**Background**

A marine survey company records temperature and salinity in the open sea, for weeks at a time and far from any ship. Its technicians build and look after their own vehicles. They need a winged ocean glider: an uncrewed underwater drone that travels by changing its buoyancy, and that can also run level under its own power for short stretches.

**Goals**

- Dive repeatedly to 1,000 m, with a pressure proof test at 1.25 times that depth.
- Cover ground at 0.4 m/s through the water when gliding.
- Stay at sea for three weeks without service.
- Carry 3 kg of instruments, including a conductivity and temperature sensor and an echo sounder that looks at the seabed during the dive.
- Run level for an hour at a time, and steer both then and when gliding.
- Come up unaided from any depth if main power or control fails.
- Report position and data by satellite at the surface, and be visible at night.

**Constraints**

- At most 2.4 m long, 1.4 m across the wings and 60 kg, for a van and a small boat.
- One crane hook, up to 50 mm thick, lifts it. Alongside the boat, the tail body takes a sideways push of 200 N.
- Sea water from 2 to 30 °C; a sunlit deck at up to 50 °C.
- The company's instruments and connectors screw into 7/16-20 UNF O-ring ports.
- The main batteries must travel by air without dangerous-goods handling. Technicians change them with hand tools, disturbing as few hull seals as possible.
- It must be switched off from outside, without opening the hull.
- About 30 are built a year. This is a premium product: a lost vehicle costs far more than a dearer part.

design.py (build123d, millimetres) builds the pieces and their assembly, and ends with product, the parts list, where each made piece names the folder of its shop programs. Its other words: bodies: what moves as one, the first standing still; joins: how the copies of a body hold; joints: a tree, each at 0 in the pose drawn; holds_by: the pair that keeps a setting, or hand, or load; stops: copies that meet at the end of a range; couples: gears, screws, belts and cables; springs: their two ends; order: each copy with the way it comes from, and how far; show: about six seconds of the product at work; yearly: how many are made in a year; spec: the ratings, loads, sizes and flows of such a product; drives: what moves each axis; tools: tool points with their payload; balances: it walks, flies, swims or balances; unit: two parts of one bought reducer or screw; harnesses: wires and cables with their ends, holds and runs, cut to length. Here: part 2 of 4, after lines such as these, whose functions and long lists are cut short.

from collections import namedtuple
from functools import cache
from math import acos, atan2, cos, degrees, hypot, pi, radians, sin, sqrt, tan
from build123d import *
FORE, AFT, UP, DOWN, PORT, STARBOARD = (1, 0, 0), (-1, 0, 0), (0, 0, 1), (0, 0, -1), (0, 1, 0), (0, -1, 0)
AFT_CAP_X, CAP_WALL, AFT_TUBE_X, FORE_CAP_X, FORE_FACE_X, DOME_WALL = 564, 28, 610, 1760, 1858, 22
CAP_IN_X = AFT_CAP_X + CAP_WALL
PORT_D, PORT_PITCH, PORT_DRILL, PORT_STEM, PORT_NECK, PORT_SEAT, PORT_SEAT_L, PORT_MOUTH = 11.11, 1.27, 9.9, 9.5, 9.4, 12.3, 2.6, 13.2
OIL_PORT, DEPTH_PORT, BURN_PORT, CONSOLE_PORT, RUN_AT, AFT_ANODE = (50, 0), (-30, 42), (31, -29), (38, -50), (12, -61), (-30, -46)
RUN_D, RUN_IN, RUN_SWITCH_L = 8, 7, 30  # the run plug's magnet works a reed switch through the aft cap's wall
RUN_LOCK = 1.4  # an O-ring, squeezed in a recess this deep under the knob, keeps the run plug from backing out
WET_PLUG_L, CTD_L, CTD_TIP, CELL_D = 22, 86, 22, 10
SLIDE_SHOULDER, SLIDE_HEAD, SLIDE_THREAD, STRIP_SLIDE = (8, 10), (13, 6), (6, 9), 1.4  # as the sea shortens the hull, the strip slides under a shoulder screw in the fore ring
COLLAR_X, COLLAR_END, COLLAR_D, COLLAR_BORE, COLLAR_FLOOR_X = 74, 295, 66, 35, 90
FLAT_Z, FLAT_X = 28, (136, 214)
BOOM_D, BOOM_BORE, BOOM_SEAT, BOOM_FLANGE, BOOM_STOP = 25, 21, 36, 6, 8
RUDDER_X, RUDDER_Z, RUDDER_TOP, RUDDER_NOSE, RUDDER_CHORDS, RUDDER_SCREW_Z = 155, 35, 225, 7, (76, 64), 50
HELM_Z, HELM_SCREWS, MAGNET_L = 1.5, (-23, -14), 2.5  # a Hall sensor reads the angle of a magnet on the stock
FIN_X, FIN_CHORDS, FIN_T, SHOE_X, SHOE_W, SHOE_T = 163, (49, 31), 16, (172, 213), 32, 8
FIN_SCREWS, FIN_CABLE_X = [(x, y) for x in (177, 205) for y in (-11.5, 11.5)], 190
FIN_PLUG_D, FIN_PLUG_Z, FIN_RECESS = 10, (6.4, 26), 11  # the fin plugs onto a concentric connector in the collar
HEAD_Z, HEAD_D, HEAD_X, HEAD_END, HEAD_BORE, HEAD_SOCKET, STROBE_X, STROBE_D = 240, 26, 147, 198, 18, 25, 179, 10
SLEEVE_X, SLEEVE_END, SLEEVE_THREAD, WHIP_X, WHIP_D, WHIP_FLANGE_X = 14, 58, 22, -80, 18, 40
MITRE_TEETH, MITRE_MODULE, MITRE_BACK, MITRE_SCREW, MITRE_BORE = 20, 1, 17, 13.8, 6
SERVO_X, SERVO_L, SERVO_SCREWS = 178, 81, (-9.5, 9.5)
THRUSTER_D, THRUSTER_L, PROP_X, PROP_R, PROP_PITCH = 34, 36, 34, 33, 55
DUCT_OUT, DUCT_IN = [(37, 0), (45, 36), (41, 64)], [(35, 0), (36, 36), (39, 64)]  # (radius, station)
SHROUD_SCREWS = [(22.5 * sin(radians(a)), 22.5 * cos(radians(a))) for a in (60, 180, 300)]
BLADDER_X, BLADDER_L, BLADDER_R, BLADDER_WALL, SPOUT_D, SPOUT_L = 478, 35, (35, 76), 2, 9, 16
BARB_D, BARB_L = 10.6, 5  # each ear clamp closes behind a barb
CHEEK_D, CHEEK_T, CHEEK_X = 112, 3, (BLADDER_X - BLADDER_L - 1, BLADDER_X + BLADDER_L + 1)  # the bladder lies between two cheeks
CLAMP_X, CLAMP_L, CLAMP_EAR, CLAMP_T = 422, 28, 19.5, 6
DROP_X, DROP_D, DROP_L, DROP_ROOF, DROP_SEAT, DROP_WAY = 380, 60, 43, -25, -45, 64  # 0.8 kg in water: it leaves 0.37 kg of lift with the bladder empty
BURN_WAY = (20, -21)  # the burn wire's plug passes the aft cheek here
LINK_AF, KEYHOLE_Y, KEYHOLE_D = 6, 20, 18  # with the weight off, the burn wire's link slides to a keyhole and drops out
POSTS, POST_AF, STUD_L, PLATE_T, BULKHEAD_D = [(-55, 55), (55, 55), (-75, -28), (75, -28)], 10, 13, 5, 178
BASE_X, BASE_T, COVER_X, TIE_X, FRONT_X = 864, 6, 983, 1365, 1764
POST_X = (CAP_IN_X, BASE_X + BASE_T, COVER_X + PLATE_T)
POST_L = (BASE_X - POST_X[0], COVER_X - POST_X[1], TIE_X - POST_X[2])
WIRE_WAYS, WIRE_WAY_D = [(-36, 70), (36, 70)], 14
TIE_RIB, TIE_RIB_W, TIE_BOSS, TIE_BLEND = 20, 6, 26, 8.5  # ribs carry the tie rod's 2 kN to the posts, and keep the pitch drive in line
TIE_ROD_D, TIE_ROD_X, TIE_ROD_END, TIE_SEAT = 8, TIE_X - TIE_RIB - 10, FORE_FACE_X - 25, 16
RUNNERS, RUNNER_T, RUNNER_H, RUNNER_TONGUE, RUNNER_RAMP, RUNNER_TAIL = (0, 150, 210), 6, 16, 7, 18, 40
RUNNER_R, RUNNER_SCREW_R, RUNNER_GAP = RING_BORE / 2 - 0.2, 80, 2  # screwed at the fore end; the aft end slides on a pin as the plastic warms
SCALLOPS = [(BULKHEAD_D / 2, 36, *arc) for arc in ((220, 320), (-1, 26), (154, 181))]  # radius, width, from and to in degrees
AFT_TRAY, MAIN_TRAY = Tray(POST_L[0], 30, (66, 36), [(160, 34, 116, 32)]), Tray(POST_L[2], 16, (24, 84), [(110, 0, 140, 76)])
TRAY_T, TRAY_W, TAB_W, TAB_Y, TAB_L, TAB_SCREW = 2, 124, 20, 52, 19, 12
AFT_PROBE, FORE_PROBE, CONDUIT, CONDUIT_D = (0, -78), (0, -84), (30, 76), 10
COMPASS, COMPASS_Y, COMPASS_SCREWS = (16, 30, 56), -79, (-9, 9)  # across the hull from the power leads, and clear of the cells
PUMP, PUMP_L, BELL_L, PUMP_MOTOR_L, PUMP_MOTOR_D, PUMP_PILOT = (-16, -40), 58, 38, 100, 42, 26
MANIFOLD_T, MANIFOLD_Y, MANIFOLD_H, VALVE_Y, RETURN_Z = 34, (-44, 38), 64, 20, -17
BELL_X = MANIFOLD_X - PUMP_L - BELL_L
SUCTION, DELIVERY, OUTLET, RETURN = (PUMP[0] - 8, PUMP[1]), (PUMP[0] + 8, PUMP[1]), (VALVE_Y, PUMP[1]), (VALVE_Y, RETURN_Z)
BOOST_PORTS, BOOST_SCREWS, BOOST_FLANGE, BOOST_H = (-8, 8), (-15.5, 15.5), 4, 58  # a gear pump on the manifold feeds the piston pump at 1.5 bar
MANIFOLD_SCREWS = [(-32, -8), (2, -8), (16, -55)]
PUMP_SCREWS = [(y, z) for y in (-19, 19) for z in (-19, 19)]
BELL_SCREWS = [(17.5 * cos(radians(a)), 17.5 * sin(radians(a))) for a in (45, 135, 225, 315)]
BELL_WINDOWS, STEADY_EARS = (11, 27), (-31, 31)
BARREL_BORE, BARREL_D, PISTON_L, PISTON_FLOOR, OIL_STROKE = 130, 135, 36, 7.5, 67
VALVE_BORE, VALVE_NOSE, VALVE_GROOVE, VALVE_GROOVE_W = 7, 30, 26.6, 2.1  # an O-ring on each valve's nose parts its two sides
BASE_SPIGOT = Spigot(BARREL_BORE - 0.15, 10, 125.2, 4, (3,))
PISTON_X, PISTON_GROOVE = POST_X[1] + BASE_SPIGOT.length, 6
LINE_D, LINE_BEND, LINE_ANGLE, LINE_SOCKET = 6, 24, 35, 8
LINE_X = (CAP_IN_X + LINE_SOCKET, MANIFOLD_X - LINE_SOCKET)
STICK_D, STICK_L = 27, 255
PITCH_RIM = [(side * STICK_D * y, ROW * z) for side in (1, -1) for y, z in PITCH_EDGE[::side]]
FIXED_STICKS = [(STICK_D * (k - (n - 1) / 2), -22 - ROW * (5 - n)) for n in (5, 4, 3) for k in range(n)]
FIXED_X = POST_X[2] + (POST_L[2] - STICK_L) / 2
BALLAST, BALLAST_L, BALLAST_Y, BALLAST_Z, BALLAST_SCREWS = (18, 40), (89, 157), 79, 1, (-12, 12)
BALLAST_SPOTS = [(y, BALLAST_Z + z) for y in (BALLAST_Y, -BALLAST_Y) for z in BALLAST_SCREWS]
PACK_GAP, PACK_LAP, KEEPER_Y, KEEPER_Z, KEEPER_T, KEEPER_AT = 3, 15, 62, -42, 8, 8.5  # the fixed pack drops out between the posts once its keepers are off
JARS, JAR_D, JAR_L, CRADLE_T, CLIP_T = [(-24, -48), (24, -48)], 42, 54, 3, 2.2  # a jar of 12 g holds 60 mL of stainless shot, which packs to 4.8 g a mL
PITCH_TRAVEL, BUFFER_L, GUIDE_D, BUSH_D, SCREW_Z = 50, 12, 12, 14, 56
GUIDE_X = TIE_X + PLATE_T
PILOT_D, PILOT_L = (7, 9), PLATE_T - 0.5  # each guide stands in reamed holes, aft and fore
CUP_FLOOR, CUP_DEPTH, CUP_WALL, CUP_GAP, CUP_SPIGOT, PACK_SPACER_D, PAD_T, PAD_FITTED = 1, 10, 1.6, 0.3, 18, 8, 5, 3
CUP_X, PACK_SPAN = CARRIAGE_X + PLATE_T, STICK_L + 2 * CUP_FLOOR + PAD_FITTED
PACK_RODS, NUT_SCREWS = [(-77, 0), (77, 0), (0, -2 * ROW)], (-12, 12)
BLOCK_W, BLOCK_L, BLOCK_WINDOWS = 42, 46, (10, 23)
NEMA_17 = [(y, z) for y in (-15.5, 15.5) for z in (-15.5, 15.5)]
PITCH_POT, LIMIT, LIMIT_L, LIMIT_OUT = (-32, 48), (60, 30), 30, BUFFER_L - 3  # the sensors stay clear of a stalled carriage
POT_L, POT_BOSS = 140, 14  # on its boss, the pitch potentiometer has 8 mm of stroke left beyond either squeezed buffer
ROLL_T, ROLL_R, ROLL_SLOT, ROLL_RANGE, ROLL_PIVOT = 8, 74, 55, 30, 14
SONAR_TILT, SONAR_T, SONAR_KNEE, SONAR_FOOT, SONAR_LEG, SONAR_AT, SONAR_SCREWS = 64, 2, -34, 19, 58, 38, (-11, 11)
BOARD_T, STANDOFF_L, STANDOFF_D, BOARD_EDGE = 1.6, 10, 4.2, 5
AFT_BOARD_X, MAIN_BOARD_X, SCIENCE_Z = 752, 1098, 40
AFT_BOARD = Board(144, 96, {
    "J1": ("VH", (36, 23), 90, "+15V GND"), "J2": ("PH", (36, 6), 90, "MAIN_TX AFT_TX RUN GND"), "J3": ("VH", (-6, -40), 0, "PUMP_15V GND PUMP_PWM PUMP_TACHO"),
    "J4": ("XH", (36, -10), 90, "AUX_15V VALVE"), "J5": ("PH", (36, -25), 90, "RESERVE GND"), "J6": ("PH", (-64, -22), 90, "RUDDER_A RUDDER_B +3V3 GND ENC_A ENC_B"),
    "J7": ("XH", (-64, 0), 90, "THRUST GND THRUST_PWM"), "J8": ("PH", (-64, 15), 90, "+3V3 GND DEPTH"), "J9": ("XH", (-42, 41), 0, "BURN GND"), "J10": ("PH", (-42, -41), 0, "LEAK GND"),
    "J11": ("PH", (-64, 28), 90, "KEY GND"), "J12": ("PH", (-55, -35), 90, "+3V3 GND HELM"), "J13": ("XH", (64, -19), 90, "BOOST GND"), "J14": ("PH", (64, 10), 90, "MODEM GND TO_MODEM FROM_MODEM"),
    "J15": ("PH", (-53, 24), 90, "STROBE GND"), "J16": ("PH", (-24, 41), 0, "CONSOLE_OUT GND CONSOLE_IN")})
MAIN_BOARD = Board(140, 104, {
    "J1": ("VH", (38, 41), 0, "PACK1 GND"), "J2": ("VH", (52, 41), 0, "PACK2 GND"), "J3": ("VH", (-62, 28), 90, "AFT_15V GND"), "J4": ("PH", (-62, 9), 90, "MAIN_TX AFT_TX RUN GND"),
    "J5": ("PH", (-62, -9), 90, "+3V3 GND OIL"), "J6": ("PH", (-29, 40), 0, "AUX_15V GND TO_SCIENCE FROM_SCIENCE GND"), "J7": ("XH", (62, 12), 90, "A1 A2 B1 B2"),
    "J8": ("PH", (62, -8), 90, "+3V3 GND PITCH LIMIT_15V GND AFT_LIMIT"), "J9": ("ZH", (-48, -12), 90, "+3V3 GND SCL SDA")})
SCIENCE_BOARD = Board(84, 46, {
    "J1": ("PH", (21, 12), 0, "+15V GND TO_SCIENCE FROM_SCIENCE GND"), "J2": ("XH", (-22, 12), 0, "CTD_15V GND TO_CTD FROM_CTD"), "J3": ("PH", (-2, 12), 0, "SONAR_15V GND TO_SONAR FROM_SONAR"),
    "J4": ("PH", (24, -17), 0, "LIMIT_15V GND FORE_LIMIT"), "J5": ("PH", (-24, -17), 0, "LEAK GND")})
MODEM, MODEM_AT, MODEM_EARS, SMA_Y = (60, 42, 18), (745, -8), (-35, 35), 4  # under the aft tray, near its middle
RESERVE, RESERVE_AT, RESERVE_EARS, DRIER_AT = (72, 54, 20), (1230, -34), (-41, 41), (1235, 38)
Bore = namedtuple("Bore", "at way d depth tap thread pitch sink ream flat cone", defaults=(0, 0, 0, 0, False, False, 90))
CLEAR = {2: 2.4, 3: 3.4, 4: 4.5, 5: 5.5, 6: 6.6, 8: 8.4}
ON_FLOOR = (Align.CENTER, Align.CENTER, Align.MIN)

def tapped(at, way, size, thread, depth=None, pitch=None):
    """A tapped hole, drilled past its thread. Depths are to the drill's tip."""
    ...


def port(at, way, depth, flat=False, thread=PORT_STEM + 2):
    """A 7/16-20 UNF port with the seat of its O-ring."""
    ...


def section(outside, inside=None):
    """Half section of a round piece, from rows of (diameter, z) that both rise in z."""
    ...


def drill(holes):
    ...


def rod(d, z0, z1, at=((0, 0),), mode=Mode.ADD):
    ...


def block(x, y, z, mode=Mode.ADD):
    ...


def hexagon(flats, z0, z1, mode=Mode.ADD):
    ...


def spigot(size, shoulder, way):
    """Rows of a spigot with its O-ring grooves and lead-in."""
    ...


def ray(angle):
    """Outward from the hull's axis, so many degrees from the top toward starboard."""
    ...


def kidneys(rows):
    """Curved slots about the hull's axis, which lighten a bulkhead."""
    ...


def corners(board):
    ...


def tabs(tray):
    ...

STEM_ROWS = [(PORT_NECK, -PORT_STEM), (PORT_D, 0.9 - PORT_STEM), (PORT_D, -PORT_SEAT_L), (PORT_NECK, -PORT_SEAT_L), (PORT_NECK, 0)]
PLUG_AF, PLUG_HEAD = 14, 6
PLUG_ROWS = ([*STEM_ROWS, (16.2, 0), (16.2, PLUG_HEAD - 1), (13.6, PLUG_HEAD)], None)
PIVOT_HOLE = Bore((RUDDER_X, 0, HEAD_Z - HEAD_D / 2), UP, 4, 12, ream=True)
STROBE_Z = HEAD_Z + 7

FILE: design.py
def make_fin():
    with BuildPart() as fin:
        for z, chord in zip((FLAT_Z + SHOE_T - 1, HEAD_Z), FIN_CHORDS):
            with BuildSketch(Plane.XY.offset(z)):
                with Locations((FIN_X, 0)):
                    Ellipse(chord, FIN_T / 2, rotation=180)
                    Rectangle(2 * chord, 2 * FIN_T, align=(Align.MAX, Align.CENTER), mode=Mode.SUBTRACT)
        loft(ruled=True)
        with BuildSketch(Plane.XY.offset(FLAT_Z)):  # shoe
            with Locations((sum(SHOE_X) / 2, 0)):
                RectangleRounded(SHOE_X[1] - SHOE_X[0], SHOE_W, 5)
        extrude(amount=SHOE_T)
        with BuildSketch(Plane.XY.offset(HEAD_Z)):  # head
            with BuildLine():
                Polyline((HEAD_END, 0), (HEAD_X, 0), (HEAD_X, HEAD_D / 2), (HEAD_END - HEAD_D / 2, HEAD_D / 2))
                RadiusArc((HEAD_END - HEAD_D / 2, HEAD_D / 2), (HEAD_END, 0), HEAD_D / 2)
            make_face()
        revolve(axis=Axis((0, 0, HEAD_Z), FORE))
        with BuildSketch(Plane.XZ):  # cable way
            Polygon((FIN_CABLE_X - 5, FLAT_Z), (FIN_CABLE_X + 4, FLAT_Z), (184, HEAD_Z + 4), (FIN_X, HEAD_Z + 4), (FIN_X, HEAD_Z - 6), (170, HEAD_Z - 22), align=None)
        extrude(amount=3.6, both=True, mode=Mode.SUBTRACT)
        top = (STROBE_X, 0, HEAD_Z + HEAD_D / 2)
        drill([Bore((HEAD_X, 0, HEAD_Z), FORE, HEAD_BORE + 0.2, HEAD_SOCKET + 0.5, sink=HEAD_BORE + 1.2, flat=True), PIVOT_HOLE,
               Bore(top, DOWN, STROBE_D + 0.2, top[2] - STROBE_Z, flat=True), Bore(top, DOWN, 5, 12)])
        drill([Bore((FIN_CABLE_X, 0, FLAT_Z), UP, d, depth, flat=True) for d, depth in zip((17.5, FIN_PLUG_D + 0.2), FIN_PLUG_Z)])
        drill([Bore((*p, FLAT_Z + SHOE_T), DOWN, CLEAR[3], 10) for p in FIN_SCREWS])
    return fin.part


WHIP_END = WHIP_FLANGE_X + 4
MAST_ROWS = ([(SLEEVE_THREAD - 1.4, WHIP_END), (SLEEVE_THREAD, WHIP_END + 0.7), (SLEEVE_THREAD, SLEEVE_END - 2), (20.4, SLEEVE_END - 2), (20.4, SLEEVE_END + 0.5), (HEAD_D, SLEEVE_END + 0.5),
              (HEAD_D, HEAD_X), (HEAD_BORE, HEAD_X), (HEAD_BORE, HEAD_X + HEAD_SOCKET - 1), (HEAD_BORE - 2, HEAD_X + HEAD_SOCKET)], [(8, WHIP_END), (8, HEAD_X + HEAD_SOCKET)])
MAST_HOLE = Bore((0, -HEAD_BORE / 2, RUDDER_X), PORT, 4, 9, ream=True)


def make_antenna_tube():
    with BuildPart() as tube:
        revolve(section(*MAST_ROWS), Axis.Z)
        drill([MAST_HOLE])  # pinned by the rudder's pivot
    return tube.part


SLEEVE_ROWS = ([(22, SLEEVE_X), (24.6, SLEEVE_X + 4), (24.6, SLEEVE_END)],
               [(WHIP_D + 0.5, SLEEVE_X), (WHIP_D + 0.5, WHIP_FLANGE_X), (SLEEVE_THREAD - 1, WHIP_FLANGE_X), (SLEEVE_THREAD - 1, SLEEVE_END)])
SLEEVE_TAP = 15.5


def make_antenna_sleeve():
    with BuildPart() as sleeve:
        revolve(section(*SLEEVE_ROWS), Axis.Z)
        rod(SLEEVE_THREAD, SLEEVE_END - SLEEVE_TAP, SLEEVE_END, mode=Mode.SUBTRACT)  # M22x1
    return sleeve.part


def make_shroud():
    with BuildPart() as shroud:
        with BuildSketch(Plane.XZ):
            with BuildLine():
                ThreePointArc(*DUCT_OUT)
                ThreePointArc(*DUCT_IN)
                RadiusArc(DUCT_IN[2], DUCT_OUT[2], 1.01)
                Line(DUCT_IN[0], DUCT_OUT[0])
            make_face()
        revolve(axis=Axis.Z)
        rod(54, COLLAR_X - 4, COLLAR_X)
        rod(THRUSTER_D + 0.5, COLLAR_X - 4, COLLAR_X, mode=Mode.SUBTRACT)
        for angle in (0, 120, 240):  # struts
            with BuildSketch(Plane.YZ.rotated((0, 0, angle))):
                Polygon((18, COLLAR_X - 3), (18, 60), (37, 44), (40, 44), (40, 58), (26, COLLAR_X - 3), align=None)
            extrude(amount=1.75, both=True)
        drill([Bore((*p, COLLAR_X), DOWN, CLEAR[3], 6) for p in SHROUD_SCREWS])
    return shroud.part


PROP_HUB = 20


def make_propeller():  # left-handed
    with BuildPart() as blade:
        for radius, chord, thick in ((6, 16, 3.4), (15, 22, 2.8), (25, 24, 2.2), (PROP_R - 0.7, 13, 1.6)):
            lean = atan2(PROP_PITCH, 2 * pi * radius)
            with BuildSketch(Plane((radius, 0, PROP_HUB / 2 - 1), x_dir=(0, -cos(lean), sin(lean)), z_dir=(1, 0, 0))):
                with BuildLine():
                    for side in (-1, 1):
                        ThreePointArc((-chord / 2, side * 0.5), (0, side * thick / 2), (chord / 2, side * 0.5))
                        Line((side * chord / 2, -0.5), (side * chord / 2, 0.5))
                make_face()
        loft()
    with BuildPart() as propeller:
        revolve(section([(22, 0), (20, PROP_HUB - 3), (14, PROP_HUB)]), Axis.Z)
        with PolarLocations(0, 3, start_angle=60):
            add(blade.part)
        with BuildSketch():
            Circle(2.6)
            with Locations((0, 4.1)):
                Rectangle(6, 4, mode=Mode.SUBTRACT)
        extrude(amount=PROP_HUB - 4, mode=Mode.SUBTRACT)
        rod(CLEAR[3], 0, PROP_HUB, mode=Mode.SUBTRACT)
    return propeller.part


# ---------------------------------------------------------------- bladder and drop weight
def bladder_body(inset):
    """The trough of one half, so far inside its outer skin."""
    with BuildPart() as body:
        with BuildSketch(Plane.XZ) as trough:
            with Locations((BLADDER_R[0] + inset, 0)):
                Rectangle(BLADDER_R[1] - BLADDER_R[0] - 2 * inset, BLADDER_L - inset, align=Align.MIN)
            fillet(trough.vertices().group_by(Axis.Y)[-1], 8 - inset)
        revolve(axis=Axis.Z)
        rod(SPOUT_D + 2 * (BLADDER_WALL - inset), BLADDER_L - 4, BLADDER_L + SPOUT_L, [OIL_PORT])
    return body.part


def make_bladder_half():
    with BuildPart() as half:
        rod(2 * BLADDER_R[1] + 8, 0, BLADDER_WALL)  # seam flanges
        rod(2 * BLADDER_R[0] - 6, 0, BLADDER_WALL, mode=Mode.SUBTRACT)
        add(bladder_body(0))
        add(bladder_body(BLADDER_WALL), mode=Mode.SUBTRACT)
    return half.part


NIPPLE_L, NIPPLE_D = AFT_CAP_X - BLADDER_X - BLADDER_L, SPOUT_D + 0.3
BARB = [(NIPPLE_D, BARB_L), (BARB_D, BARB_L), (BARB_D, BARB_L - 0.6), (SPOUT_D - 1, 0)]  # (diameter, length from the tip)
NIPPLE_ROWS = ([*PLUG_ROWS[0], (BARB_D, PLUG_HEAD), *[(d, NIPPLE_L - SPOUT_L) for d in (BARB_D, NIPPLE_D)], *[(d, NIPPLE_L - z) for d, z in BARB]], None)
NIPPLE_BORE = Bore((0, 0, -PORT_STEM), UP, 6, PORT_STEM + NIPPLE_L - 1.5)
NIPPLE_HOLES = [Bore((2 * cos(radians(a)), 2 * sin(radians(a)), NIPPLE_L), DOWN, 1.2, 4) for a in range(0, 360, 60)]  # too fine for the sea to press the empty bladder into
BLEED_ROWS = ([*[(d, z - SPOUT_L) for d, z in BARB[::-1]], (NIPPLE_D, 0), (13, 0), (13, 4)], None)


def make_bladder_stem():
    with BuildPart() as stem:
        revolve(section(*NIPPLE_ROWS), Axis.Z)
        hexagon(PLUG_AF, -PORT_STEM, NIPPLE_L, Mode.INTERSECT)
        drill([NIPPLE_BORE, *NIPPLE_HOLES])
    return stem.part


def make_bleed_plug():
    with BuildPart() as plug:
        revolve(section(*BLEED_ROWS), Axis.Z)
    return plug.part


def clamp_half(side):
    """Half a collar round the boom, with its ears; z is the station."""
    ends = (CLAMP_X - CLAMP_L / 2, CLAMP_X + CLAMP_L / 2)
    rod(BOOM_D + 8, *ends)
    block((-CLAMP_EAR - 6, CLAMP_EAR + 6), (-2 * CLAMP_T, CLAMP_T), ends)
    block((-40, 40), sorted((side * 0.5, -side * 40)), ends, Mode.SUBTRACT)


SPOOL_D = 2 * BLADDER_R[0] - 6.4


def make_bladder_spool():
    start, end = CLAMP_X + CLAMP_L / 2, CHEEK_X[1] + CHEEK_T
    with BuildPart() as drum:
        rod(SPOOL_D, start + 1, end)
        rod(CHEEK_D, CHEEK_X[1], end)
        rod(SPOOL_D - 5, start + 5, end, mode=Mode.SUBTRACT)
        block((-BOOM_D / 2 - 0.5, BOOM_D / 2 + 0.5), (-CHEEK_D, 0), (start, end), Mode.SUBTRACT)
        for top, station in ((0, start), (12, CHEEK_X[1] - 4)):  # open for the burn wire's lead and the bladder's stem
            block((0, CHEEK_D), (-CHEEK_D, top), (station, end), Mode.SUBTRACT)
    with BuildPart() as spool:
        clamp_half(1)
        drill([Bore((y, CLAMP_T, CLAMP_X), STARBOARD, 4.8, 9) for y in (-CLAMP_EAR, CLAMP_EAR)])
        block((-8, 8), (5, BOOM_D / 2 + 3), (start - 1, start + 2))
        add(drum.part)
        rod(BOOM_D, 0, end, mode=Mode.SUBTRACT)
    return spool.part


def make_weight_guide():
    with BuildPart() as guide:
        clamp_half(-1)
        drill([Bore((y, -0.5, CLAMP_X), STARBOARD, 3.3, 15) for y in (-CLAMP_EAR, CLAMP_EAR)])
        block((-10, 10), (DROP_ROOF - 10, -10), (DROP_X + 12, CLAMP_X + CLAMP_L / 2))
        with BuildSketch(Plane((0, DROP_ROOF + 4, DROP_X), z_dir=STARBOARD)):
            Circle(DROP_D / 2 + 3)
        extrude(amount=35)
        rod(BOOM_D, 0, BLADDER_X, mode=Mode.SUBTRACT)
        with BuildSketch(Plane.XY.offset(CHEEK_X[0])):  # the bladder's aft cheek, a fork round the spool
            Circle(CHEEK_D / 2)
            SlotCenterPoint((0, CHEEK_D), (0, 0), SPOOL_D + 0.6, mode=Mode.SUBTRACT)
            cut_rounds((20, [BURN_WAY]))
            with Locations((0, 30)):
                Rectangle(CHEEK_D, CHEEK_D, align=(Align.CENTER, Align.MIN), mode=Mode.SUBTRACT)
        extrude(amount=-CHEEK_T - 2)
        block((-10, 10), (-CHEEK_D / 2 + 4, -SPOOL_D / 2 - 0.5), (CLAMP_X, CHEEK_X[0]))
        drill([Bore((0, DROP_ROOF - 31, DROP_X), PORT, DROP_D + 1, 31, sink=DROP_D + 2.5, flat=True), Bore((KEYHOLE_Y, DROP_ROOF, DROP_X), PORT, KEYHOLE_D, 5, flat=True)])
        block((-4.2, KEYHOLE_Y), (DROP_ROOF, DROP_ROOF + 5), [DROP_X + side * (LINK_AF + 0.3) / 2 for side in (-1, 1)], Mode.SUBTRACT)  # holds the link by its flats
    return guide.part


DROP_ROWS = ([(DROP_D - 4, 14 - DROP_L), (DROP_D, 16 - DROP_L), (DROP_D, 13), (DROP_D - 2, 14)], [(0, 14 - DROP_L), (0, 0), (22, 0), (22, 14)])
DROP_THREAD = tapped((0, 0, 0), DOWN, 4, 8)
DROP_PIN_HOLES = [Bore((x, 0, 14 - DROP_L), UP, 4, 5) for x in (-12, 12)]


def make_drop_weight():
    with BuildPart() as weight:
        revolve(section(*DROP_ROWS), Axis.Z)
        drill([DROP_THREAD, *DROP_PIN_HOLES])
    return weight.part


Coil = namedtuple("Coil", "wire outer coils free fitted")
DROP_SPRING = Coil(1.4, 20, 4, 38, DROP_ROOF - DROP_SEAT)
OIL_SPRING = Coil(2.8, 47.5, 4.75, 140, COVER_X - PISTON_X - PISTON_FLOOR)  # 66 to 160 N: more than the piston's seal drags at depth, and less than the hull's vacuum pulls


def sleeve_of(outside, bore, length):
    with BuildPart() as tube:
        rod(outside, 0, length)
        rod(bore, 0, length, mode=Mode.SUBTRACT)
    return tube.part


def make_drop_spring():
    return sleeve_of(DROP_SPRING.outer, DROP_SPRING.outer - 2 * DROP_SPRING.wire, DROP_SPRING.fitted)


# ---------------------------------------------------------------- oil engine
def make_oil_spring():
    return sleeve_of(OIL_SPRING.outer, OIL_SPRING.outer - 2 * OIL_SPRING.wire, OIL_SPRING.fitted)


FACE_SEAL, FACE_SEAL_L, FILTER_D, FILTER_T = 12.8, 1.4, 25, 2
CHECK_AT, VALVE_AT = (MANIFOLD_Y[1], PUMP[1], MANIFOLD_T / 2), (VALVE_Y, 0, MANIFOLD_T / 2)
MANIFOLD_AFT = [*[Bore((*p, 0), UP, CLEAR[5], MANIFOLD_T + 2.5) for p in MANIFOLD_SCREWS], *[tapped((PUMP[0] + y, PUMP[1] + z, 0), UP, 4, 11.5) for y, z in PUMP_SCREWS],
                Bore((*SUCTION, 0), UP, 6, 14), Bore((*DELIVERY, 0), UP, 4, 20), *port((*OUTLET, 0), UP, 18),
                *[Bore((*p, 0), UP, FACE_SEAL, FACE_SEAL_L, flat=True) for p in (SUCTION, DELIVERY)]]
MANIFOLD_FORE = [Bore((*SUCTION, MANIFOLD_T), DOWN, 6, 14), Bore((*RETURN, MANIFOLD_T), DOWN, 4, 17), *[Bore((*p, MANIFOLD_T), DOWN, FACE_SEAL, FACE_SEAL_L, flat=True) for p in (SUCTION, RETURN)]]


def cavity(at, way, depth):
    """A valve's port, and below it the reamed bore of its nose, with a lead-in."""
    return [*port(at, way, 26), Bore(tuple(Vector(at) + Vector(way) * 23), way, VALVE_BORE, depth - 23, sink=VALVE_BORE + 1.6, ream=True, cone=60)]


MANIFOLD_SIDE = [*cavity(CHECK_AT, AFT, 34), Bore(CHECK_AT, AFT, 5, 49)]
BOOST_MOUTHS = [(SUCTION[0], 0, MANIFOLD_T / 2 + z) for z in BOOST_PORTS]
MANIFOLD_TOP = [*cavity(VALVE_AT, STARBOARD, 40), *[Bore(p, STARBOARD, 5, 1 - SUCTION[1]) for p in BOOST_MOUTHS], *[Bore(p, STARBOARD, FACE_SEAL, FACE_SEAL_L, flat=True) for p in BOOST_MOUTHS],
                *[tapped((SUCTION[0] + y, 0, MANIFOLD_T / 2), STARBOARD, 3, 7) for y in BOOST_SCREWS]]


def make_manifold():
    with BuildPart() as manifold:
        block(MANIFOLD_Y, (-MANIFOLD_H, 0), (0, MANIFOLD_T))
        drill(MANIFOLD_AFT + MANIFOLD_FORE)
        drill(MANIFOLD_SIDE)  # pump to check valve
        drill(MANIFOLD_TOP)  # dive valve, back to the reservoir; strainer to boost pump, and on to the pump
    return manifold.part


BELL_ROWS = ([(43, 0), (44, 0.5), (44, BELL_L - 0.5), (43, BELL_L)], [(PUMP_PILOT + 1, 0), (PUMP_PILOT, 0.5), (PUMP_PILOT, BELL_L - 0.5), (PUMP_PILOT + 1, BELL_L)])
BELL_HOLES = [*[Bore((*p, BELL_L), DOWN, CLEAR[3], BELL_L + 2) for p in BELL_SCREWS], *[Bore((0, 22, z), STARBOARD, 8, 13) for z in BELL_WINDOWS]]


def make_pump_bell():
    with BuildPart() as bell:
        revolve(section(*BELL_ROWS), Axis.Z)
        drill(BELL_HOLES)
    return bell.part


def make_motor_steady():
    length = BELL_X - PUMP_MOTOR_L + 18 - CAP_IN_X
    with BuildPart() as steady:
        with BuildSketch():
            SlotCenterToCenter(2 * STEADY_EARS[1], 12)
        extrude(amount=4)
        rod(PUMP_MOTOR_D + 7, 0, length)
        drill([Bore((0, 0, length), DOWN, PUMP_MOTOR_D + 0.4, length - 4, sink=PUMP_MOTOR_D + 2.4, flat=True), *[Bore((y, 0, 4), DOWN, CLEAR[4], 7) for y in STEADY_EARS]])
        block((-30, 30), (13, 30), (0, length), Mode.SUBTRACT)
    return steady.part


LINE_SHIFT = hypot(OUTLET[0] - OIL_PORT[0], OUTLET[1] - OIL_PORT[1])
LINE_SLANT = (LINE_SHIFT - 2 * LINE_BEND * (1 - cos(radians(LINE_ANGLE)))) / sin(radians(LINE_ANGLE))
LINE_LEG = (LINE_X[1] - LINE_X[0] - 2 * LINE_BEND * sin(radians(LINE_ANGLE)) - LINE_SLANT * cos(radians(LINE_ANGLE))) / 2


def make_oil_line():
    with BuildPart() as line:
        with BuildLine() as path:
            leg = Line((0, 0), (LINE_LEG, 0))
            out = JernArc(leg @ 1, leg % 1, LINE_BEND, LINE_ANGLE)
            slant = PolarLine(out @ 1, LINE_SLANT, LINE_ANGLE)
            back = JernArc(slant @ 1, slant % 1, LINE_BEND, -LINE_ANGLE)
            PolarLine(back @ 1, LINE_LEG, 0)
        with BuildSketch(Plane.YZ):
            Circle(LINE_D / 2)
            Circle(LINE_D / 2 - 1, mode=Mode.SUBTRACT)
        sweep(path=path.line)
    return line.part


BASE_L = BASE_T + BASE_SPIGOT.length
BASE_ROWS = ([(BULKHEAD_D - 1, 0), (BULKHEAD_D, 0.5), (BULKHEAD_D, BASE_T), *spigot(BASE_SPIGOT, BASE_T, 1)], None)
BASE_AFT = [*[Bore((*p, 0), UP, CLEAR[6], BASE_T + 3) for p in POSTS], *[Bore((*p, 0), UP, WIRE_WAY_D, BASE_T + 5) for p in WIRE_WAYS], Bore((*SUCTION, 0), UP, 6, BASE_L + 2.5), Bore((*RETURN, 0), UP, 4, BASE_L + 2),
            *[tapped((*p, 0), UP, 5, 12) for p in MANIFOLD_SCREWS], *[tapped((*p, 0), UP, 4, 9.5) for p in tabs(AFT_TRAY)],
            *[Bore((COMPASS_Y, z, 0), UP, CLEAR[3], BASE_T + 2) for z in COMPASS_SCREWS]]
BASE_FORE = [Bore((*SUCTION, BASE_L), DOWN, FILTER_D - 0.15, FILTER_T + 1, flat=True), Bore((*SUCTION, BASE_L), DOWN, FILTER_D - 3, FILTER_T + 4, flat=True)]  # the filter lies on its rim only
BASE_POCKET = BASE_L - 3


def base_pocket():
    """In the dry face, above the manifold."""
    with BuildSketch() as pocket:
        Circle(BARREL_BORE / 2 - 7)
        with Locations((0, 1)):
            Rectangle(90, BARREL_BORE, align=(Align.CENTER, Align.MIN), mode=Mode.INTERSECT)
        fillet(pocket.vertices(), 9)
    return pocket.sketch


def make_reservoir_base():
    with BuildPart() as base:
        revolve(section(*BASE_ROWS), Axis.Z)
        extrude(base_pocket(), BASE_POCKET, mode=Mode.SUBTRACT)
        extrude(kidneys(SCALLOPS[:2]), BASE_T, mode=Mode.SUBTRACT)
        drill(BASE_AFT + BASE_FORE)
    return base.part


BARREL_ROWS = ([(BARREL_D, 0), (BARREL_D, POST_L[1])], [(BARREL_BORE + 1.6, 0), (BARREL_BORE, 2.2), (BARREL_BORE, POST_L[1] - 2.2), (BARREL_BORE + 1.6, POST_L[1])])


def make_reservoir_barrel():
    with BuildPart() as barrel:
        revolve(section(*BARREL_ROWS), Axis.Z)
    return barrel.part


PISTON_PLAY = 0.5  # acetal grows more than the barrel on a hot deck
PISTON_D, PISTON_ROOT = BARREL_BORE - PISTON_PLAY, 124.8  # the seal holds only 0.1 bar, and keeps a light squeeze of 10% in the cold of the deep sea
PISTON_ROWS = ([(PISTON_D - 2, 0), (PISTON_D, 1), (PISTON_D, PISTON_GROOVE), (PISTON_ROOT, PISTON_GROOVE), (PISTON_ROOT, PISTON_GROOVE + 4), (PISTON_D, PISTON_GROOVE + 4), (PISTON_D, PISTON_L - 0.5), (PISTON_D - 1, PISTON_L)],
               [(0, 0), (0, PISTON_FLOOR), (OIL_SPRING.outer + 2, PISTON_FLOOR), (OIL_SPRING.outer + 2, PISTON_FLOOR + 2), (118, PISTON_FLOOR + 2), (118, PISTON_L)])
PISTON_THREAD = tapped((0, 0, PISTON_FLOOR), DOWN, 3, 4.8)


def make_piston():  # sealed by an O-ring
    with BuildPart() as piston:
        revolve(section(*PISTON_ROWS), Axis.Z)
        drill([PISTON_THREAD])
    return piston.part


SEAT_D, SEAT_L = OIL_SPRING.outer - 2 * OIL_SPRING.wire - 1.4, 5
SEAT_ROWS, SEAT_THREAD = ([(SEAT_D, 0), (SEAT_D, SEAT_L - 2), (SEAT_D - 4, SEAT_L)], None), tapped((0, 0, SEAT_L), DOWN, 8, SEAT_L + 2, pitch=1)


def make_spring_seat():  # also the nut of the level sensor
    with BuildPart() as seat:
        revolve(section(*SEAT_ROWS), Axis.Z)
        drill([SEAT_THREAD])
    return seat.part


# ---------------------------------------------------------------- chassis
def post_rows(d, length):
    return [(4.6, -STUD_L), (6, 0.7 - STUD_L), (6, -2), (4.6, -2), (4.6, 0), (d, 0), (d, length - 0.8), (d - 1.6, length)], None


def post_thread(length):
    return tapped((0, 0, length), DOWN, 6, 13)


POST_D = 11.6


def post_of(length):
    with BuildPart() as post:
        revolve(section(*post_rows(POST_D, length)), Axis.Z)
        hexagon(POST_AF, -STUD_L, length, Mode.INTERSECT)
        drill([post_thread(length)])
    return post.part


def make_engine_post():
    return post_of(POST_L[0])


def make_reservoir_post():
    return post_of(POST_L[1])


def make_bay_post():
    return post_of(POST_L[2])


GUIDE_L = FRONT_X - GUIDE_X
GUIDE_END, GUIDE_STUD = GUIDE_L + PILOT_L, STUD_L + 3
GUIDE_ROWS = ([(4.6, -GUIDE_STUD), (6, 0.7 - GUIDE_STUD), (6, -PILOT_L - 2), (4.6, -PILOT_L - 2), (4.6, -PILOT_L), (PILOT_D[0] - 0.6, -PILOT_L), (PILOT_D[0] - 0.03, 0.3 - PILOT_L), (PILOT_D[0] - 0.03, 0),
               (GUIDE_D, 0), (GUIDE_D, GUIDE_L - 0.4), (GUIDE_D - 0.8, GUIDE_L), (PILOT_D[1] - 0.03, GUIDE_L), (PILOT_D[1] - 0.03, GUIDE_END - 0.3), (PILOT_D[1] - 0.6, GUIDE_END)], None)
GUIDE_THREAD = tapped((0, 0, GUIDE_END), DOWN, 6, 15.5)
GUIDE_TOMMY = Bore((0, GUIDE_D / 2, 6), STARBOARD, 3, GUIDE_D + 2)


def make_guide():
    with BuildPart() as guide:
        revolve(section(*GUIDE_ROWS), Axis.Z)
        drill([GUIDE_THREAD, GUIDE_TOMMY])
    return guide.part


def through(at, size, pitch=None, thick=PLATE_T):
    return tapped((*at, thick), DOWN, size, thick + 3, pitch=pitch)


def reamed(at, d, thick=PLATE_T):
    return Bore((*at, thick), DOWN, d, thick + 2 + 0.3 * d, ream=True)


def cut_rounds(*groups):
    for d, spots in groups:
        with Locations(*spots):
            Circle(d / 2, mode=Mode.SUBTRACT)


def plate_of(blank, holes, thick=PLATE_T):
    with BuildPart() as plate:
        extrude(blank, thick)
        drill(holes)
    return plate.part


COVER_WINDOWS = [(45, 32, *arc) for arc in ((33, 64), (116, 147), (204, 244), (296, 336))]


def cover_blank():
    with BuildSketch() as blank:
        Circle(BULKHEAD_D / 2)
        add(kidneys(SCALLOPS + COVER_WINDOWS), mode=Mode.SUBTRACT)
        cut_rounds((CLEAR[6], POSTS), (WIRE_WAY_D, WIRE_WAYS), (CLEAR[8], [(0, 0)]))
    return blank.sketch


COVER_HOLES = [through(p, 4) for p in tabs(MAIN_TRAY)]


def make_reservoir_cover():
    return plate_of(cover_blank(), COVER_HOLES)


LEAD_WAY, TIE_WINDOWS = (16, 84), [(40, (23, -40)), (22, (35, 8)), (20, (57, -48))]
RUNNER_SCREWS = [tuple(ray(a) * RUNNER_SCREW_R)[1:] for a in RUNNERS]


def runner_notches(floor=RUNNER_R - RUNNER_TONGUE):
    with BuildSketch() as notches:
        with Locations(*[Rot(0, 0, a) * Pos(0, floor) for a in RUNNERS]):
            RectangleRounded(RUNNER_T + 7, 25, 3.5, align=(Align.CENTER, Align.MIN))
    return notches.sketch


def tie_plate_cuts():
    with BuildSketch() as cuts:
        add(runner_notches())
        SlotCenterPoint((LEAD_WAY[0] + 1, LEAD_WAY[1] + 4), LEAD_WAY, 12)
        for d, (y, z) in TIE_WINDOWS:
            with Locations((y, z), (-y, z)):
                Circle(d / 2)
        with Locations((0, -73)):
            SlotOverall(50, 16)
    return cuts.sketch

def tie_ribs():
    """A rib toward each post, the tie rod's boss and the potentiometer's."""
    foot = Vector(PITCH_POT).project_to_line(Vector(POSTS[0]))
    with BuildSketch() as ribs:
        Circle(TIE_BOSS / 2)
        for post, short in zip(map(Vector, POSTS), (10, 10, 12, 12)):
            SlotCenterPoint((post - post.normalized() * short) / 2, (0, 0), TIE_RIB_W)
        SlotCenterPoint((2 * Vector(PITCH_POT) + foot) / 3, PITCH_POT, POT_BOSS)
        offset(amount=TIE_BLEND)
        offset(amount=-TIE_BLEND)
    return ribs.sketch


TIE_PLATE_HOLES = [*COVER_HOLES, *[reamed(p, PILOT_D[0]) for p in POSTS[:2]], through(LIMIT, 8, 1),
                   *[Bore((*p, PLATE_T), DOWN, d, PLATE_T + 5) for d, spots in ((CLEAR[6], POSTS[2:] + BALLAST_SPOTS), (13, [(0, SCREW_Z)]), (CONDUIT_D + 0.2, [CONDUIT]),
                                                                             (CLEAR[3], [(y, SCREW_Z + z) for y, z in NEMA_17] + RUNNER_SCREWS)) for p in spots]]
TIE_BOSS_HOLES = [Bore((0, 0, -TIE_RIB), UP, CLEAR[8], TIE_RIB + PLATE_T + 3), tapped((*PITCH_POT, -TIE_RIB), UP, 8, 13, TIE_RIB + PLATE_T + 3, 1)]


def make_tie_plate():
    with BuildPart() as plate:
        rod(BULKHEAD_D, 0, PLATE_T)
        extrude(tie_plate_cuts(), PLATE_T, mode=Mode.SUBTRACT)
        extrude(tie_ribs(), TIE_RIB, DOWN)
        drill(TIE_PLATE_HOLES + TIE_BOSS_HOLES)
    return plate.part


RUNNER_SPAN, RUNNER_PIN_L = FRONT_X - TIE_X, 16
RUNNER_HOLES = [tapped((RUNNER_SPAN, RUNNER_SCREW_R, RUNNER_T / 2), AFT, 3, 9),
                Bore((PLATE_T + RUNNER_GAP, RUNNER_SCREW_R, RUNNER_T / 2), FORE, 3, RUNNER_PIN_L - PLATE_T, ream=True)]


def runner_blank():
    floor, inner, shoulder = RUNNER_R - RUNNER_TONGUE, RUNNER_R - RUNNER_H, PLATE_T + RUNNER_GAP
    with BuildSketch() as blank:
        Polygon((-RUNNER_TAIL, floor), (shoulder, floor), (shoulder, inner), (RUNNER_SPAN, inner), (RUNNER_SPAN, floor), (RUNNER_SPAN + RUNNER_RAMP, floor),
                (RUNNER_SPAN + RUNNER_RAMP, floor + 1), (RUNNER_SPAN, RUNNER_R), (RUNNER_RAMP - RUNNER_TAIL, RUNNER_R), (-RUNNER_TAIL, floor + 1), align=None)
    return blank.sketch


def make_runner():
    return plate_of(runner_blank(), RUNNER_HOLES, RUNNER_T)


def front_plate_blank():
    with BuildSketch() as blank:
        Circle(BULKHEAD_D / 2)
        add(runner_notches(), mode=Mode.SUBTRACT)
        cut_rounds((62, [(-45, -18), (45, -18)]), (54, [(0, 42)]), (CONDUIT_D + 0.2, [CONDUIT]))
        SlotCenterPoint(Vector(CONDUIT) * 1.1, CONDUIT, 5, mode=Mode.SUBTRACT)  # the science link slips out here, so the plate comes off without unthreading it
    return blank.sketch


SCIENCE_POSTS = [(y, SCIENCE_Z + z) for y, z in corners(SCIENCE_BOARD)]
FRONT_PLATE_HOLES = [reamed((0, 0), 12), *[reamed(p, PILOT_D[1]) for p in POSTS[:2]], through((0, -ROLL_SLOT), 5), through(LIMIT, 8, 1), through(FORE_PROBE, 3),
                     *[Bore((*p, PLATE_T), DOWN, d, 8) for d, spots in ((STANDOFF_D, SCIENCE_POSTS), (CLEAR[3], RUNNER_SCREWS)) for p in spots]]


def make_front_plate():
    return plate_of(front_plate_blank(), FRONT_PLATE_HOLES)


def carriage_blank():
    with BuildSketch() as blank:
        Circle(87)
        with Locations((0, 68)):
            Rectangle(180, 30, align=(Align.CENTER, Align.MIN), mode=Mode.SUBTRACT)
        with Locations(*POSTS[:2]):
            Circle(12)
        add(runner_notches(RUNNER_R - RUNNER_H - 3), mode=Mode.SUBTRACT)
        cut_rounds((CUP_SPIGOT, [(0, 0)]), (16.3, [(0, SCREW_Z)]), (CLEAR[5], PACK_RODS), (48, [(-41, 12), (41, 12)]), (36, [(-36, -36), (36, -36)]), (22, [(0, 28), (0, -26)]))
    return blank.sketch


CARRIAGE_HOLES = [*[reamed(p, BUSH_D) for p in POSTS[:2]], *[through((y, SCREW_Z), 3) for y in NUT_SCREWS], through(PITCH_POT, 3)]


def make_carriage_plate():
    return plate_of(carriage_blank(), CARRIAGE_HOLES)


def pack_face(margin):
    """The pitch pack's end, to so far beyond the middles of its outer sticks."""
    with BuildSketch() as outline:
        Polygon(*PITCH_RIM, align=None)
        offset(amount=margin)
    return outline.sketch


def round_the_sticks(gap):
    with BuildSketch() as outline:
        add(pack_face(6 + gap))
        with Locations(*PITCH_RIM):
            Circle(STICK_D / 2 + gap)
    return outline.sketch


def make_pack_cup():
    top, pocket = CUP_FLOOR + CUP_DEPTH, round_the_sticks(CUP_GAP)
    with BuildPart() as cup:
        extrude(round_the_sticks(CUP_GAP + CUP_WALL), top)
        Box(2 * (PACK_RODS[1][0] + 7), 30, 3, align=ON_FLOOR)  # ears on the spacers keep it from turning
        rod(CUP_SPIGOT - 2 * CUP_GAP, 1 - PLATE_T, 0)
        with BuildSketch(Plane.XY.offset(CUP_FLOOR)):
            add(pocket)
        extrude(amount=CUP_DEPTH, mode=Mode.SUBTRACT)
        rod(CUP_SPIGOT - 4, -PLATE_T, top, mode=Mode.SUBTRACT)
        rod(PACK_SPACER_D + 0.2, 0, top, PACK_RODS, Mode.SUBTRACT)
    return cup.part


def pack_pad_blank():
    with BuildSketch() as blank:
        add(pack_face(5))
        cut_rounds((CUP_SPIGOT, [(0, 0), PACK_RODS[2]]))
    return blank.sketch


def make_pack_pad():  # squeezed from 5 to 3 as fitted
    return plate_of(pack_pad_blank(), [], PAD_T)


def make_pack_spacer():
    return sleeve_of(PACK_SPACER_D, PACK_SPACER_D - 2, PACK_SPAN)


BLOCK_FORE = [Bore((0, 0, BLOCK_L), DOWN, 15.99, 10, sink=16.8, flat=True), Bore((0, 0, BLOCK_L), DOWN, 13.5, 18), *[Bore((*p, BLOCK_L), DOWN, CLEAR[3], BLOCK_L / 2 + 2) for p in NEMA_17]]
BLOCK_AFT = [Bore((0, 0, 0), UP, 22.1, BLOCK_L - 12, sink=23, flat=True), *[Bore((*p, 0), UP, CLEAR[3], BLOCK_L / 2 + 2) for p in NEMA_17]]
BLOCK_TOP = [Bore((0, BLOCK_W / 2, z), STARBOARD, 6, 14) for z in BLOCK_WINDOWS]


def make_bearing_block():  # two 688 bearings and a NEMA 17 face
    with BuildPart() as housing:
        Box(BLOCK_W, BLOCK_W, BLOCK_L, align=ON_FLOOR)
        drill(BLOCK_FORE + BLOCK_AFT + BLOCK_TOP)
    return housing.part


def roll_weight_blank():
    with BuildSketch() as blank:
        with BuildLine():
            arc = CenterArc((0, 0), ROLL_R, 220, 100)
            Polyline(arc @ 1, (0, 0), arc @ 0)
        make_face()
        fillet(blank.vertices().group_by(Axis.Y)[0], 5)
        Circle(15)
        SlotArc(Edge.make_circle(ROLL_SLOT, start_angle=270 - ROLL_RANGE, end_angle=270 + ROLL_RANGE), 5.7, mode=Mode.SUBTRACT)
        cut_rounds((ROLL_PIVOT + 0.3, [(0, 0)]))
    return blank.sketch


def make_roll_weight():
    return plate_of(roll_weight_blank(), [], ROLL_T)


PIVOT_ROWS = ([(11.2, -PLATE_T), (11.95, 0.8 - PLATE_T), (11.95, 0), (ROLL_PIVOT, 0), (ROLL_PIVOT, ROLL_T + 0.3), (19, ROLL_T + 0.3), (19, ROLL_T + 2.5)],
              [(TIE_ROD_D + 0.3, -PLATE_T), (TIE_ROD_D + 0.3, ROLL_T + 2.5)])


def make_roll_pivot():
    with BuildPart() as pivot:
        revolve(section(*PIVOT_ROWS), Axis.Z)
    return pivot.part


CONDUIT_L = FRONT_X + PLATE_T - TIE_X + 4


def make_conduit():
    return sleeve_of(CONDUIT_D, CONDUIT_D - 2, CONDUIT_L)


def tray_blank(tray, start, end, bridges):
    """The deck between two lengths, notched at both ends, with a window under the board and a pair of slots at each cable tie."""
    with BuildSketch() as blank:
        with Locations((start, 0)):
            Rectangle(end - start, TRAY_W, align=(Align.MIN, Align.CENTER))
        for x, notch in zip((0, tray.length), tray.notches):
            with Locations((x, 0)):
                RectangleRounded(2 * notch, TRAY_W - 2 * TAB_W, 6, mode=Mode.SUBTRACT)
        for x, y, *size in tray.windows:
            with Locations((x, y)):
                RectangleRounded(*size, 6, mode=Mode.SUBTRACT)
        with Locations(*[(x, y + side) for x, y in bridges for side in (-4, 4)]):
            Rectangle(5, 2.5, mode=Mode.SUBTRACT)
    return blank.sketch


def tray_of(tray, holes, bridges):
    bend = 2 * TRAY_T
    with BuildPart() as deck:
        extrude(tray_blank(tray, bend, tray.length - bend, bridges), TRAY_T)
        for x, way in ((bend, -1), (tray.length - bend, 1)):
            for y in (-TAB_Y, TAB_Y):
                with BuildSketch(Plane.YZ.offset(x)):
                    with Locations((y, TRAY_T / 2)):
                        Rectangle(TAB_W, TRAY_T)
                revolve(axis=Axis((x, 0, -TRAY_T), (0, way, 0)), revolution_arc=90)
                block(sorted((x + way * TRAY_T, x + way * bend)), (y - TAB_W / 2, y + TAB_W / 2), (-TAB_L, -TRAY_T))
                drill([Bore((x + way * bend, y, -TAB_SCREW), (-way, 0, 0), CLEAR[4], 5)])
        drill(holes)
    return deck.part


AFT_POSTS = [(AFT_BOARD_X + x, y) for x, y in corners(AFT_BOARD)]
MAIN_POSTS = [(MAIN_BOARD_X + x, y) for x, y in corners(MAIN_BOARD)]
RESERVE_SCREWS, MODEM_SCREWS = [[(x + ear, y) for ear in ears] for (x, y), ears in ((RESERVE_AT, RESERVE_EARS), (MODEM_AT, MODEM_EARS))]
AFT_BRIDGES, MAIN_BRIDGES = [*[(73, y) for y in (-32, -12, SMA_Y, 22, 36)], (222, 0)], [(209, 2), (254, 2)]
AFT_TRAY_HOLES, MAIN_TRAY_HOLES = [[Bore((x - start, y, TRAY_T), DOWN, STANDOFF_D, 5) for x, y in spots]
                                   for start, spots in ((POST_X[0], AFT_POSTS + MODEM_SCREWS), (POST_X[2], MAIN_POSTS + RESERVE_SCREWS))]


def make_aft_tray():
    return tray_of(AFT_TRAY, AFT_TRAY_HOLES, AFT_BRIDGES)


def make_main_tray():
    return tray_of(MAIN_TRAY, MAIN_TRAY_HOLES, MAIN_BRIDGES)


def round_the_pack(gap):
    with BuildSketch() as outline:
        Polygon(*[FIXED_STICKS[k] for k in (0, 9, 11, 4)], align=None)
        offset(amount=STICK_D / 2 + gap)
    return outline.sketch


def make_battery_cradle():
    reach, pocket, wall = FIXED_X - PACK_GAP - POST_X[2], round_the_pack(0.3), round_the_pack(2.5)
    with BuildPart() as clips:
        rod(JAR_D + 2 * CLIP_T, CRADLE_T, CRADLE_T + 40, JARS)
        rod(JAR_D + 0.2, CRADLE_T, CRADLE_T + 40, JARS, Mode.SUBTRACT)
        for y, z in JARS:  # the jars snap in from below
            block(sorted((0, 2 * y)), (z - 30, z - 5.5), (CRADLE_T, reach), Mode.SUBTRACT)
    with BuildPart() as cradle:
        extrude(wall, -PACK_LAP)
        extrude(pocket, -PACK_LAP, mode=Mode.SUBTRACT)
        block((-90, 90), (-90, FIXED_STICKS[0][1]), (-PACK_LAP, 0), Mode.SUBTRACT)  # a roof, open below
        extrude(wall, CRADLE_T)
        rod(17, 0, reach, POSTS[2:])
        for y in (-KEEPER_Y, KEEPER_Y):  # the keeper's bosses
            block((y - 9, y + 9), (-90, KEEPER_Z), (0, CRADLE_T), Mode.SUBTRACT)
            block((y - 7, y + 9), (KEEPER_Z, POSTS[2][1]), (0, KEEPER_AT + 6))
            drill([Bore((y, KEEPER_Z, KEEPER_AT), PORT, 5, 10, flat=True)])
        rod(POST_D + 0.3, 0, reach, POSTS[2:], Mode.SUBTRACT)
        block((-7, 7), (-9, 0), (-PACK_LAP, CRADLE_T), Mode.SUBTRACT)  # clears the level sensor
        add(clips.part)
    return cradle.part


def make_battery_keeper():
    pocket, wall = round_the_pack(0.3), round_the_pack(3)
    with BuildPart() as keeper:
        extrude(wall, -PACK_LAP)
        block((-90, 90), (KEEPER_Z, 0), (-PACK_LAP, 0), Mode.SUBTRACT)
        for y in (-KEEPER_Y, KEEPER_Y):
            block((y - 8, y + 8), (KEEPER_Z - KEEPER_T, KEEPER_Z), (-PACK_LAP, KEEPER_AT + 6))
            drill([Bore((y, KEEPER_Z, KEEPER_AT), STARBOARD, CLEAR[4], KEEPER_T + 2)])
        extrude(pocket, -PACK_LAP, mode=Mode.SUBTRACT)
    return keeper.part


BALLAST_HOLES = [tapped((0, z, 0), UP, 6, 13) for z in BALLAST_SCREWS]


def ballast_of(length):
    with BuildPart() as bar:
        Box(*BALLAST, length, align=ON_FLOOR)
        drill(BALLAST_HOLES)
    return bar.part


def make_ballast_bar():
    return ballast_of(BALLAST_L[0])


def make_port_ballast_bar():
    return ballast_of(BALLAST_L[1])


def board_of(size):
    with BuildPart() as board:
        Box(size.length, size.width, BOARD_T, align=ON_FLOOR)
        rod(3.2, 0, BOARD_T, corners(size), Mode.SUBTRACT)
    return board.part


def make_main_board():
    return board_of(MAIN_BOARD)


def make_aft_board():
    return board_of(AFT_BOARD)


def make_science_board():
    return board_of(SCIENCE_BOARD)


# ---------------------------------------------------------------- bought parts, to their catalogue sizes
KEYS = {2: 1.5, 3: 2.5, 4: 3, 5: 4, 6: 5}


@cache
def screw(kind, d, length):
    """ISO 4762 cap, ISO 7380 button, ISO 10642 countersunk, ISO 4026 set, or pan-head tapping screw."""
    shank = [(0.76 * d, -length), (d, 0.12 * d - length)]
    cap = {2: 3.8, 3: 5.5, 4: 7, 5: 8.5, 6: 10}.get(d, 0)
    rows = {"cap": [*shank, (d, 0), (cap, 0), (cap, 0.9 * d), (0.9 * cap, d)],
            "button": [*shank, (d, 0), (1.9 * d, 0), (1.9 * d, 0.08 * d), (1.72 * d, 0.22 * d), (0.8 * d, 0.55 * d)],
            "sunk": [*shank, (d, -0.62 * d), (2.24 * d, 0)],
            "set": [*shank, (d, 0)],
            "tapping": [(0.2 * d, -length), (d, 0.8 * d - length), (d, 0), (1.88 * d, 0), (1.88 * d, 0.48 * d), (1.3 * d, 0.83 * d)]}[kind]
    with BuildPart() as part:
        revolve(section(rows), Axis.Z)
        hexagon(KEYS[d] if kind == "cap" else 0.5 * d if kind == "set" else 0.62 * d, rows[-1][1] - 0.45 * d, rows[-1][1], Mode.SUBTRACT)
    return part.part


def make_bail_shoulder_screw():
    top = SLIDE_SHOULDER[1] + SLIDE_HEAD[1]
    with BuildPart() as part:
        rod(SLIDE_HEAD[0], SLIDE_SHOULDER[1], top)
        chamfer(part.edges().sort_by(Axis.Z)[-1], 0.6)
        rod(SLIDE_SHOULDER[0], 0, SLIDE_SHOULDER[1])
        rod(SLIDE_THREAD[0], -SLIDE_THREAD[1], 0)
        hexagon(4, top - 3, top, Mode.SUBTRACT)
    return part.part


@cache
def nut(d, flats, height, collar=0):
    with BuildPart() as part:
        hexagon(flats, 0, height)
        rod(flats - 0.5, 0, height + collar)
        rod(d, 0, height + collar, mode=Mode.SUBTRACT)
    return part.part


@cache
def bolt(d, length, flats, height):
    with BuildPart() as part:
        hexagon(flats, 0, height)
        rod(d, -length, 0)
    return part.part


@cache
def o_ring(bore, cord):
    with BuildPart() as ring:
        Torus((bore + cord) / 2, cord / 2)
    return ring.part


@cache
def round_part(*rows, bore=0):
    with BuildPart() as part:
        revolve(section(rows, [(bore, rows[0][1]), (bore, rows[-1][1])]), Axis.Z)
    return part.part


def ring_of(outside, bore, length):
    return round_part((outside, 0), (outside, length), bore=bore)


def pin(d, length):
    return round_part((0.8 * d, 0), (d, 0.1 * d), (d, length - 0.1 * d), (0.8 * d, length))


@cache
def fitting(*rows):
    """A bought unit with a 7/16-20 UNF stem and a hexagon; rows go on above the hexagon."""
    with BuildPart() as part:
        revolve(section([*STEM_ROWS, (12, 0), (12, PLUG_HEAD), *rows]), Axis.Z)
        hexagon(PLUG_AF, 0, PLUG_HEAD)
    return part.part


def make_fin_connector():
    with BuildPart() as connector:
        add(fitting((6, PLUG_HEAD), (6, 17), (5, 18)))
        rod(7, -PORT_STEM, FIN_RECESS - PORT_STEM, mode=Mode.SUBTRACT)
    return connector.part


def socket_of(rows, bore, depth):
    """A moulded underwater plug."""
    with BuildPart() as part:
        revolve(section(rows), Axis.Z)
        rod(bore, rows[0][1], rows[0][1] + depth, mode=Mode.SUBTRACT)
    return part.part


def make_burn_wire():
    with BuildPart() as link:
        revolve(section([(4, -6), (4, 0), (8, 0), (8, 24), (12, 24), (12, 30)]), Axis.Z)
        for x in ((-6, -LINK_AF / 2), (LINK_AF / 2, 6)):
            block(x, (-6, 6), (19.7, 24), Mode.SUBTRACT)
    return link.part


def make_helm_sensor():
    with BuildPart() as sensor:
        block((-28, 4), (-6, 6), (0, BOARD_T))
        block((-2.5, 2.5), (-2, 2), (BOARD_T, 3))
        rod(CLEAR[2], 0, BOARD_T, [(x, 0) for x in HELM_SCREWS], Mode.SUBTRACT)
    return sensor.part


def make_compass():
    with BuildPart() as compass:
        Box(*COMPASS, align=ON_FLOOR)
        fillet(compass.edges().filter_by(Axis.Z), 2)
        rod(3, 0, 8, [(0, z) for z in COMPASS_SCREWS], Mode.SUBTRACT)
    return compass.part


def make_lock_nut():
    with BuildPart() as part:
        rod(10.4, 0, 2.5)  # this collar bears on the inner ring only
        hexagon(13, 2.5, 6.5)
        rod(8, 0, 6.5, mode=Mode.SUBTRACT)
    return part.part


def make_tube_fitting():
    with BuildPart() as part:
        add(fitting((10, PLUG_HEAD), (10, 20)))
        hexagon(12, 10, 20)
        rod(4, -PORT_STEM, 20, mode=Mode.SUBTRACT)
        rod(LINE_D, LINE_SOCKET, 20, mode=Mode.SUBTRACT)
    return part.part


def cartridge(*rows):
    """A screw-in valve: in at its nose, out at its side."""
    with BuildPart() as valve:
        add(fitting(*rows))
        rod(VALVE_BORE - 0.04, -VALVE_GROOVE, -PORT_STEM)
        rod(4.7, -VALVE_NOSE, -VALVE_GROOVE)
        rod(VALVE_BORE - 0.04, -VALVE_NOSE, -VALVE_GROOVE - VALVE_GROOVE_W)
        drill([Bore((0, 0, -VALVE_NOSE), UP, 3, 14), Bore((0, 4, -18), STARBOARD, 3, 10)])
    return valve.part


def make_relief_valve():
    with BuildPart() as valve:
        add(fitting((12, 8), (16, 8), (16, 18), (13, 20)))
        drill([Bore((0, 0, -PORT_STEM), UP, 4, PORT_STEM + 16), Bore((0, 8, 13), STARBOARD, 3, 18)])  # in from the hull, out at the sides
    return valve.part


def make_run_plug():
    with BuildPart() as knob:
        revolve(section([(16, 0), (16, 20), (13, 22)]), Axis.Z)
        rod(RUN_D + 5, 0, RUN_LOCK, mode=Mode.SUBTRACT)
        rod(RUN_D, -RUN_IN, RUN_LOCK)
    return knob.part


def make_ctd():
    with BuildPart() as head:
        add(fitting((12, 9), (32, 9), (32, 52), (CTD_TIP, 58), (CTD_TIP, CTD_L - 2), (CTD_TIP - 4, CTD_L)))
        drill([Bore((0, 0, CTD_L), DOWN, CELL_D, 22, flat=True), Bore((0, 12, CTD_L - 20), STARBOARD, CELL_D + 1, 30)])  # conductivity cell: in at the tip, out at the sides
    return head.part


def make_altimeter():
    with BuildPart() as sonar:
        revolve(section([(36, 0), (36, 28), (32, 30)]), Axis.Z)
        rod(4, 0, 10, [(y, 0) for y in SONAR_SCREWS], Mode.SUBTRACT)
    return sonar.part


def domed(d, z0, z1):
    with BuildPart() as part:
        rod(d, z0, z1)
        fillet(part.edges().sort_by(Axis.Z)[-1], 0.45 * d)
    return part.part


def make_antenna():
    with BuildPart() as whip:
        add(domed(WHIP_D, 0, WHIP_END - WHIP_X))
        rod(20.6, 0, WHIP_END - WHIP_FLANGE_X)
    return whip.part


def shaft_of(d, length, flat, flat_from, tapped_end=0):
    """The output shaft of a bought unit, with its flat toward +y; 6 mm of it lies inside."""
    with BuildPart() as shaft:
        revolve(section([(d, -6), (d, length - 0.4), (d - 0.8, length)]), Axis.Z)
        block((-d, d), (flat, d), (flat_from, length), Mode.SUBTRACT)
        if tapped_end:
            rod(tapped_end, length - 8, length, mode=Mode.SUBTRACT)
    return shaft.part


def motor_of(rows, shaft, screws, size):
    """A round motor behind z = 0, with its pilot and tapped face."""
    with BuildPart() as motor:
        revolve(section(rows), Axis.Z)
        rod(shaft + 0.06, -6, 3, mode=Mode.SUBTRACT)
        rod(size, -8, 0, screws, Mode.SUBTRACT)
    return motor.part


def make_rudder_motor():
    return motor_of([(20, -SERVO_L), (20, -70), (22, -70), (22, 0), (12, 0), (12, 2)], MITRE_BORE, [(y, 0) for y in SERVO_SCREWS], 2)


def make_pump_motor():
    return motor_of([(PUMP_MOTOR_D - 2, -PUMP_MOTOR_L), (PUMP_MOTOR_D, 1 - PUMP_MOTOR_L), (PUMP_MOTOR_D, -50), (40, -49), (PUMP_MOTOR_D, -48), (PUMP_MOTOR_D, 0), (PUMP_PILOT - 0.05, 0), (PUMP_PILOT - 0.05, 2)], 8, BELL_SCREWS, 3)


def make_stepper():
    with BuildPart() as motor:
        block((-21, 21), (-21, 21), (-40, 0))
        chamfer(motor.edges().filter_by(Axis.Z), 4)
        rod(22, 0, 2)
        rod(5.06, -6, 2, mode=Mode.SUBTRACT)
        rod(3, -5, 0, NEMA_17, Mode.SUBTRACT)
    return motor.part
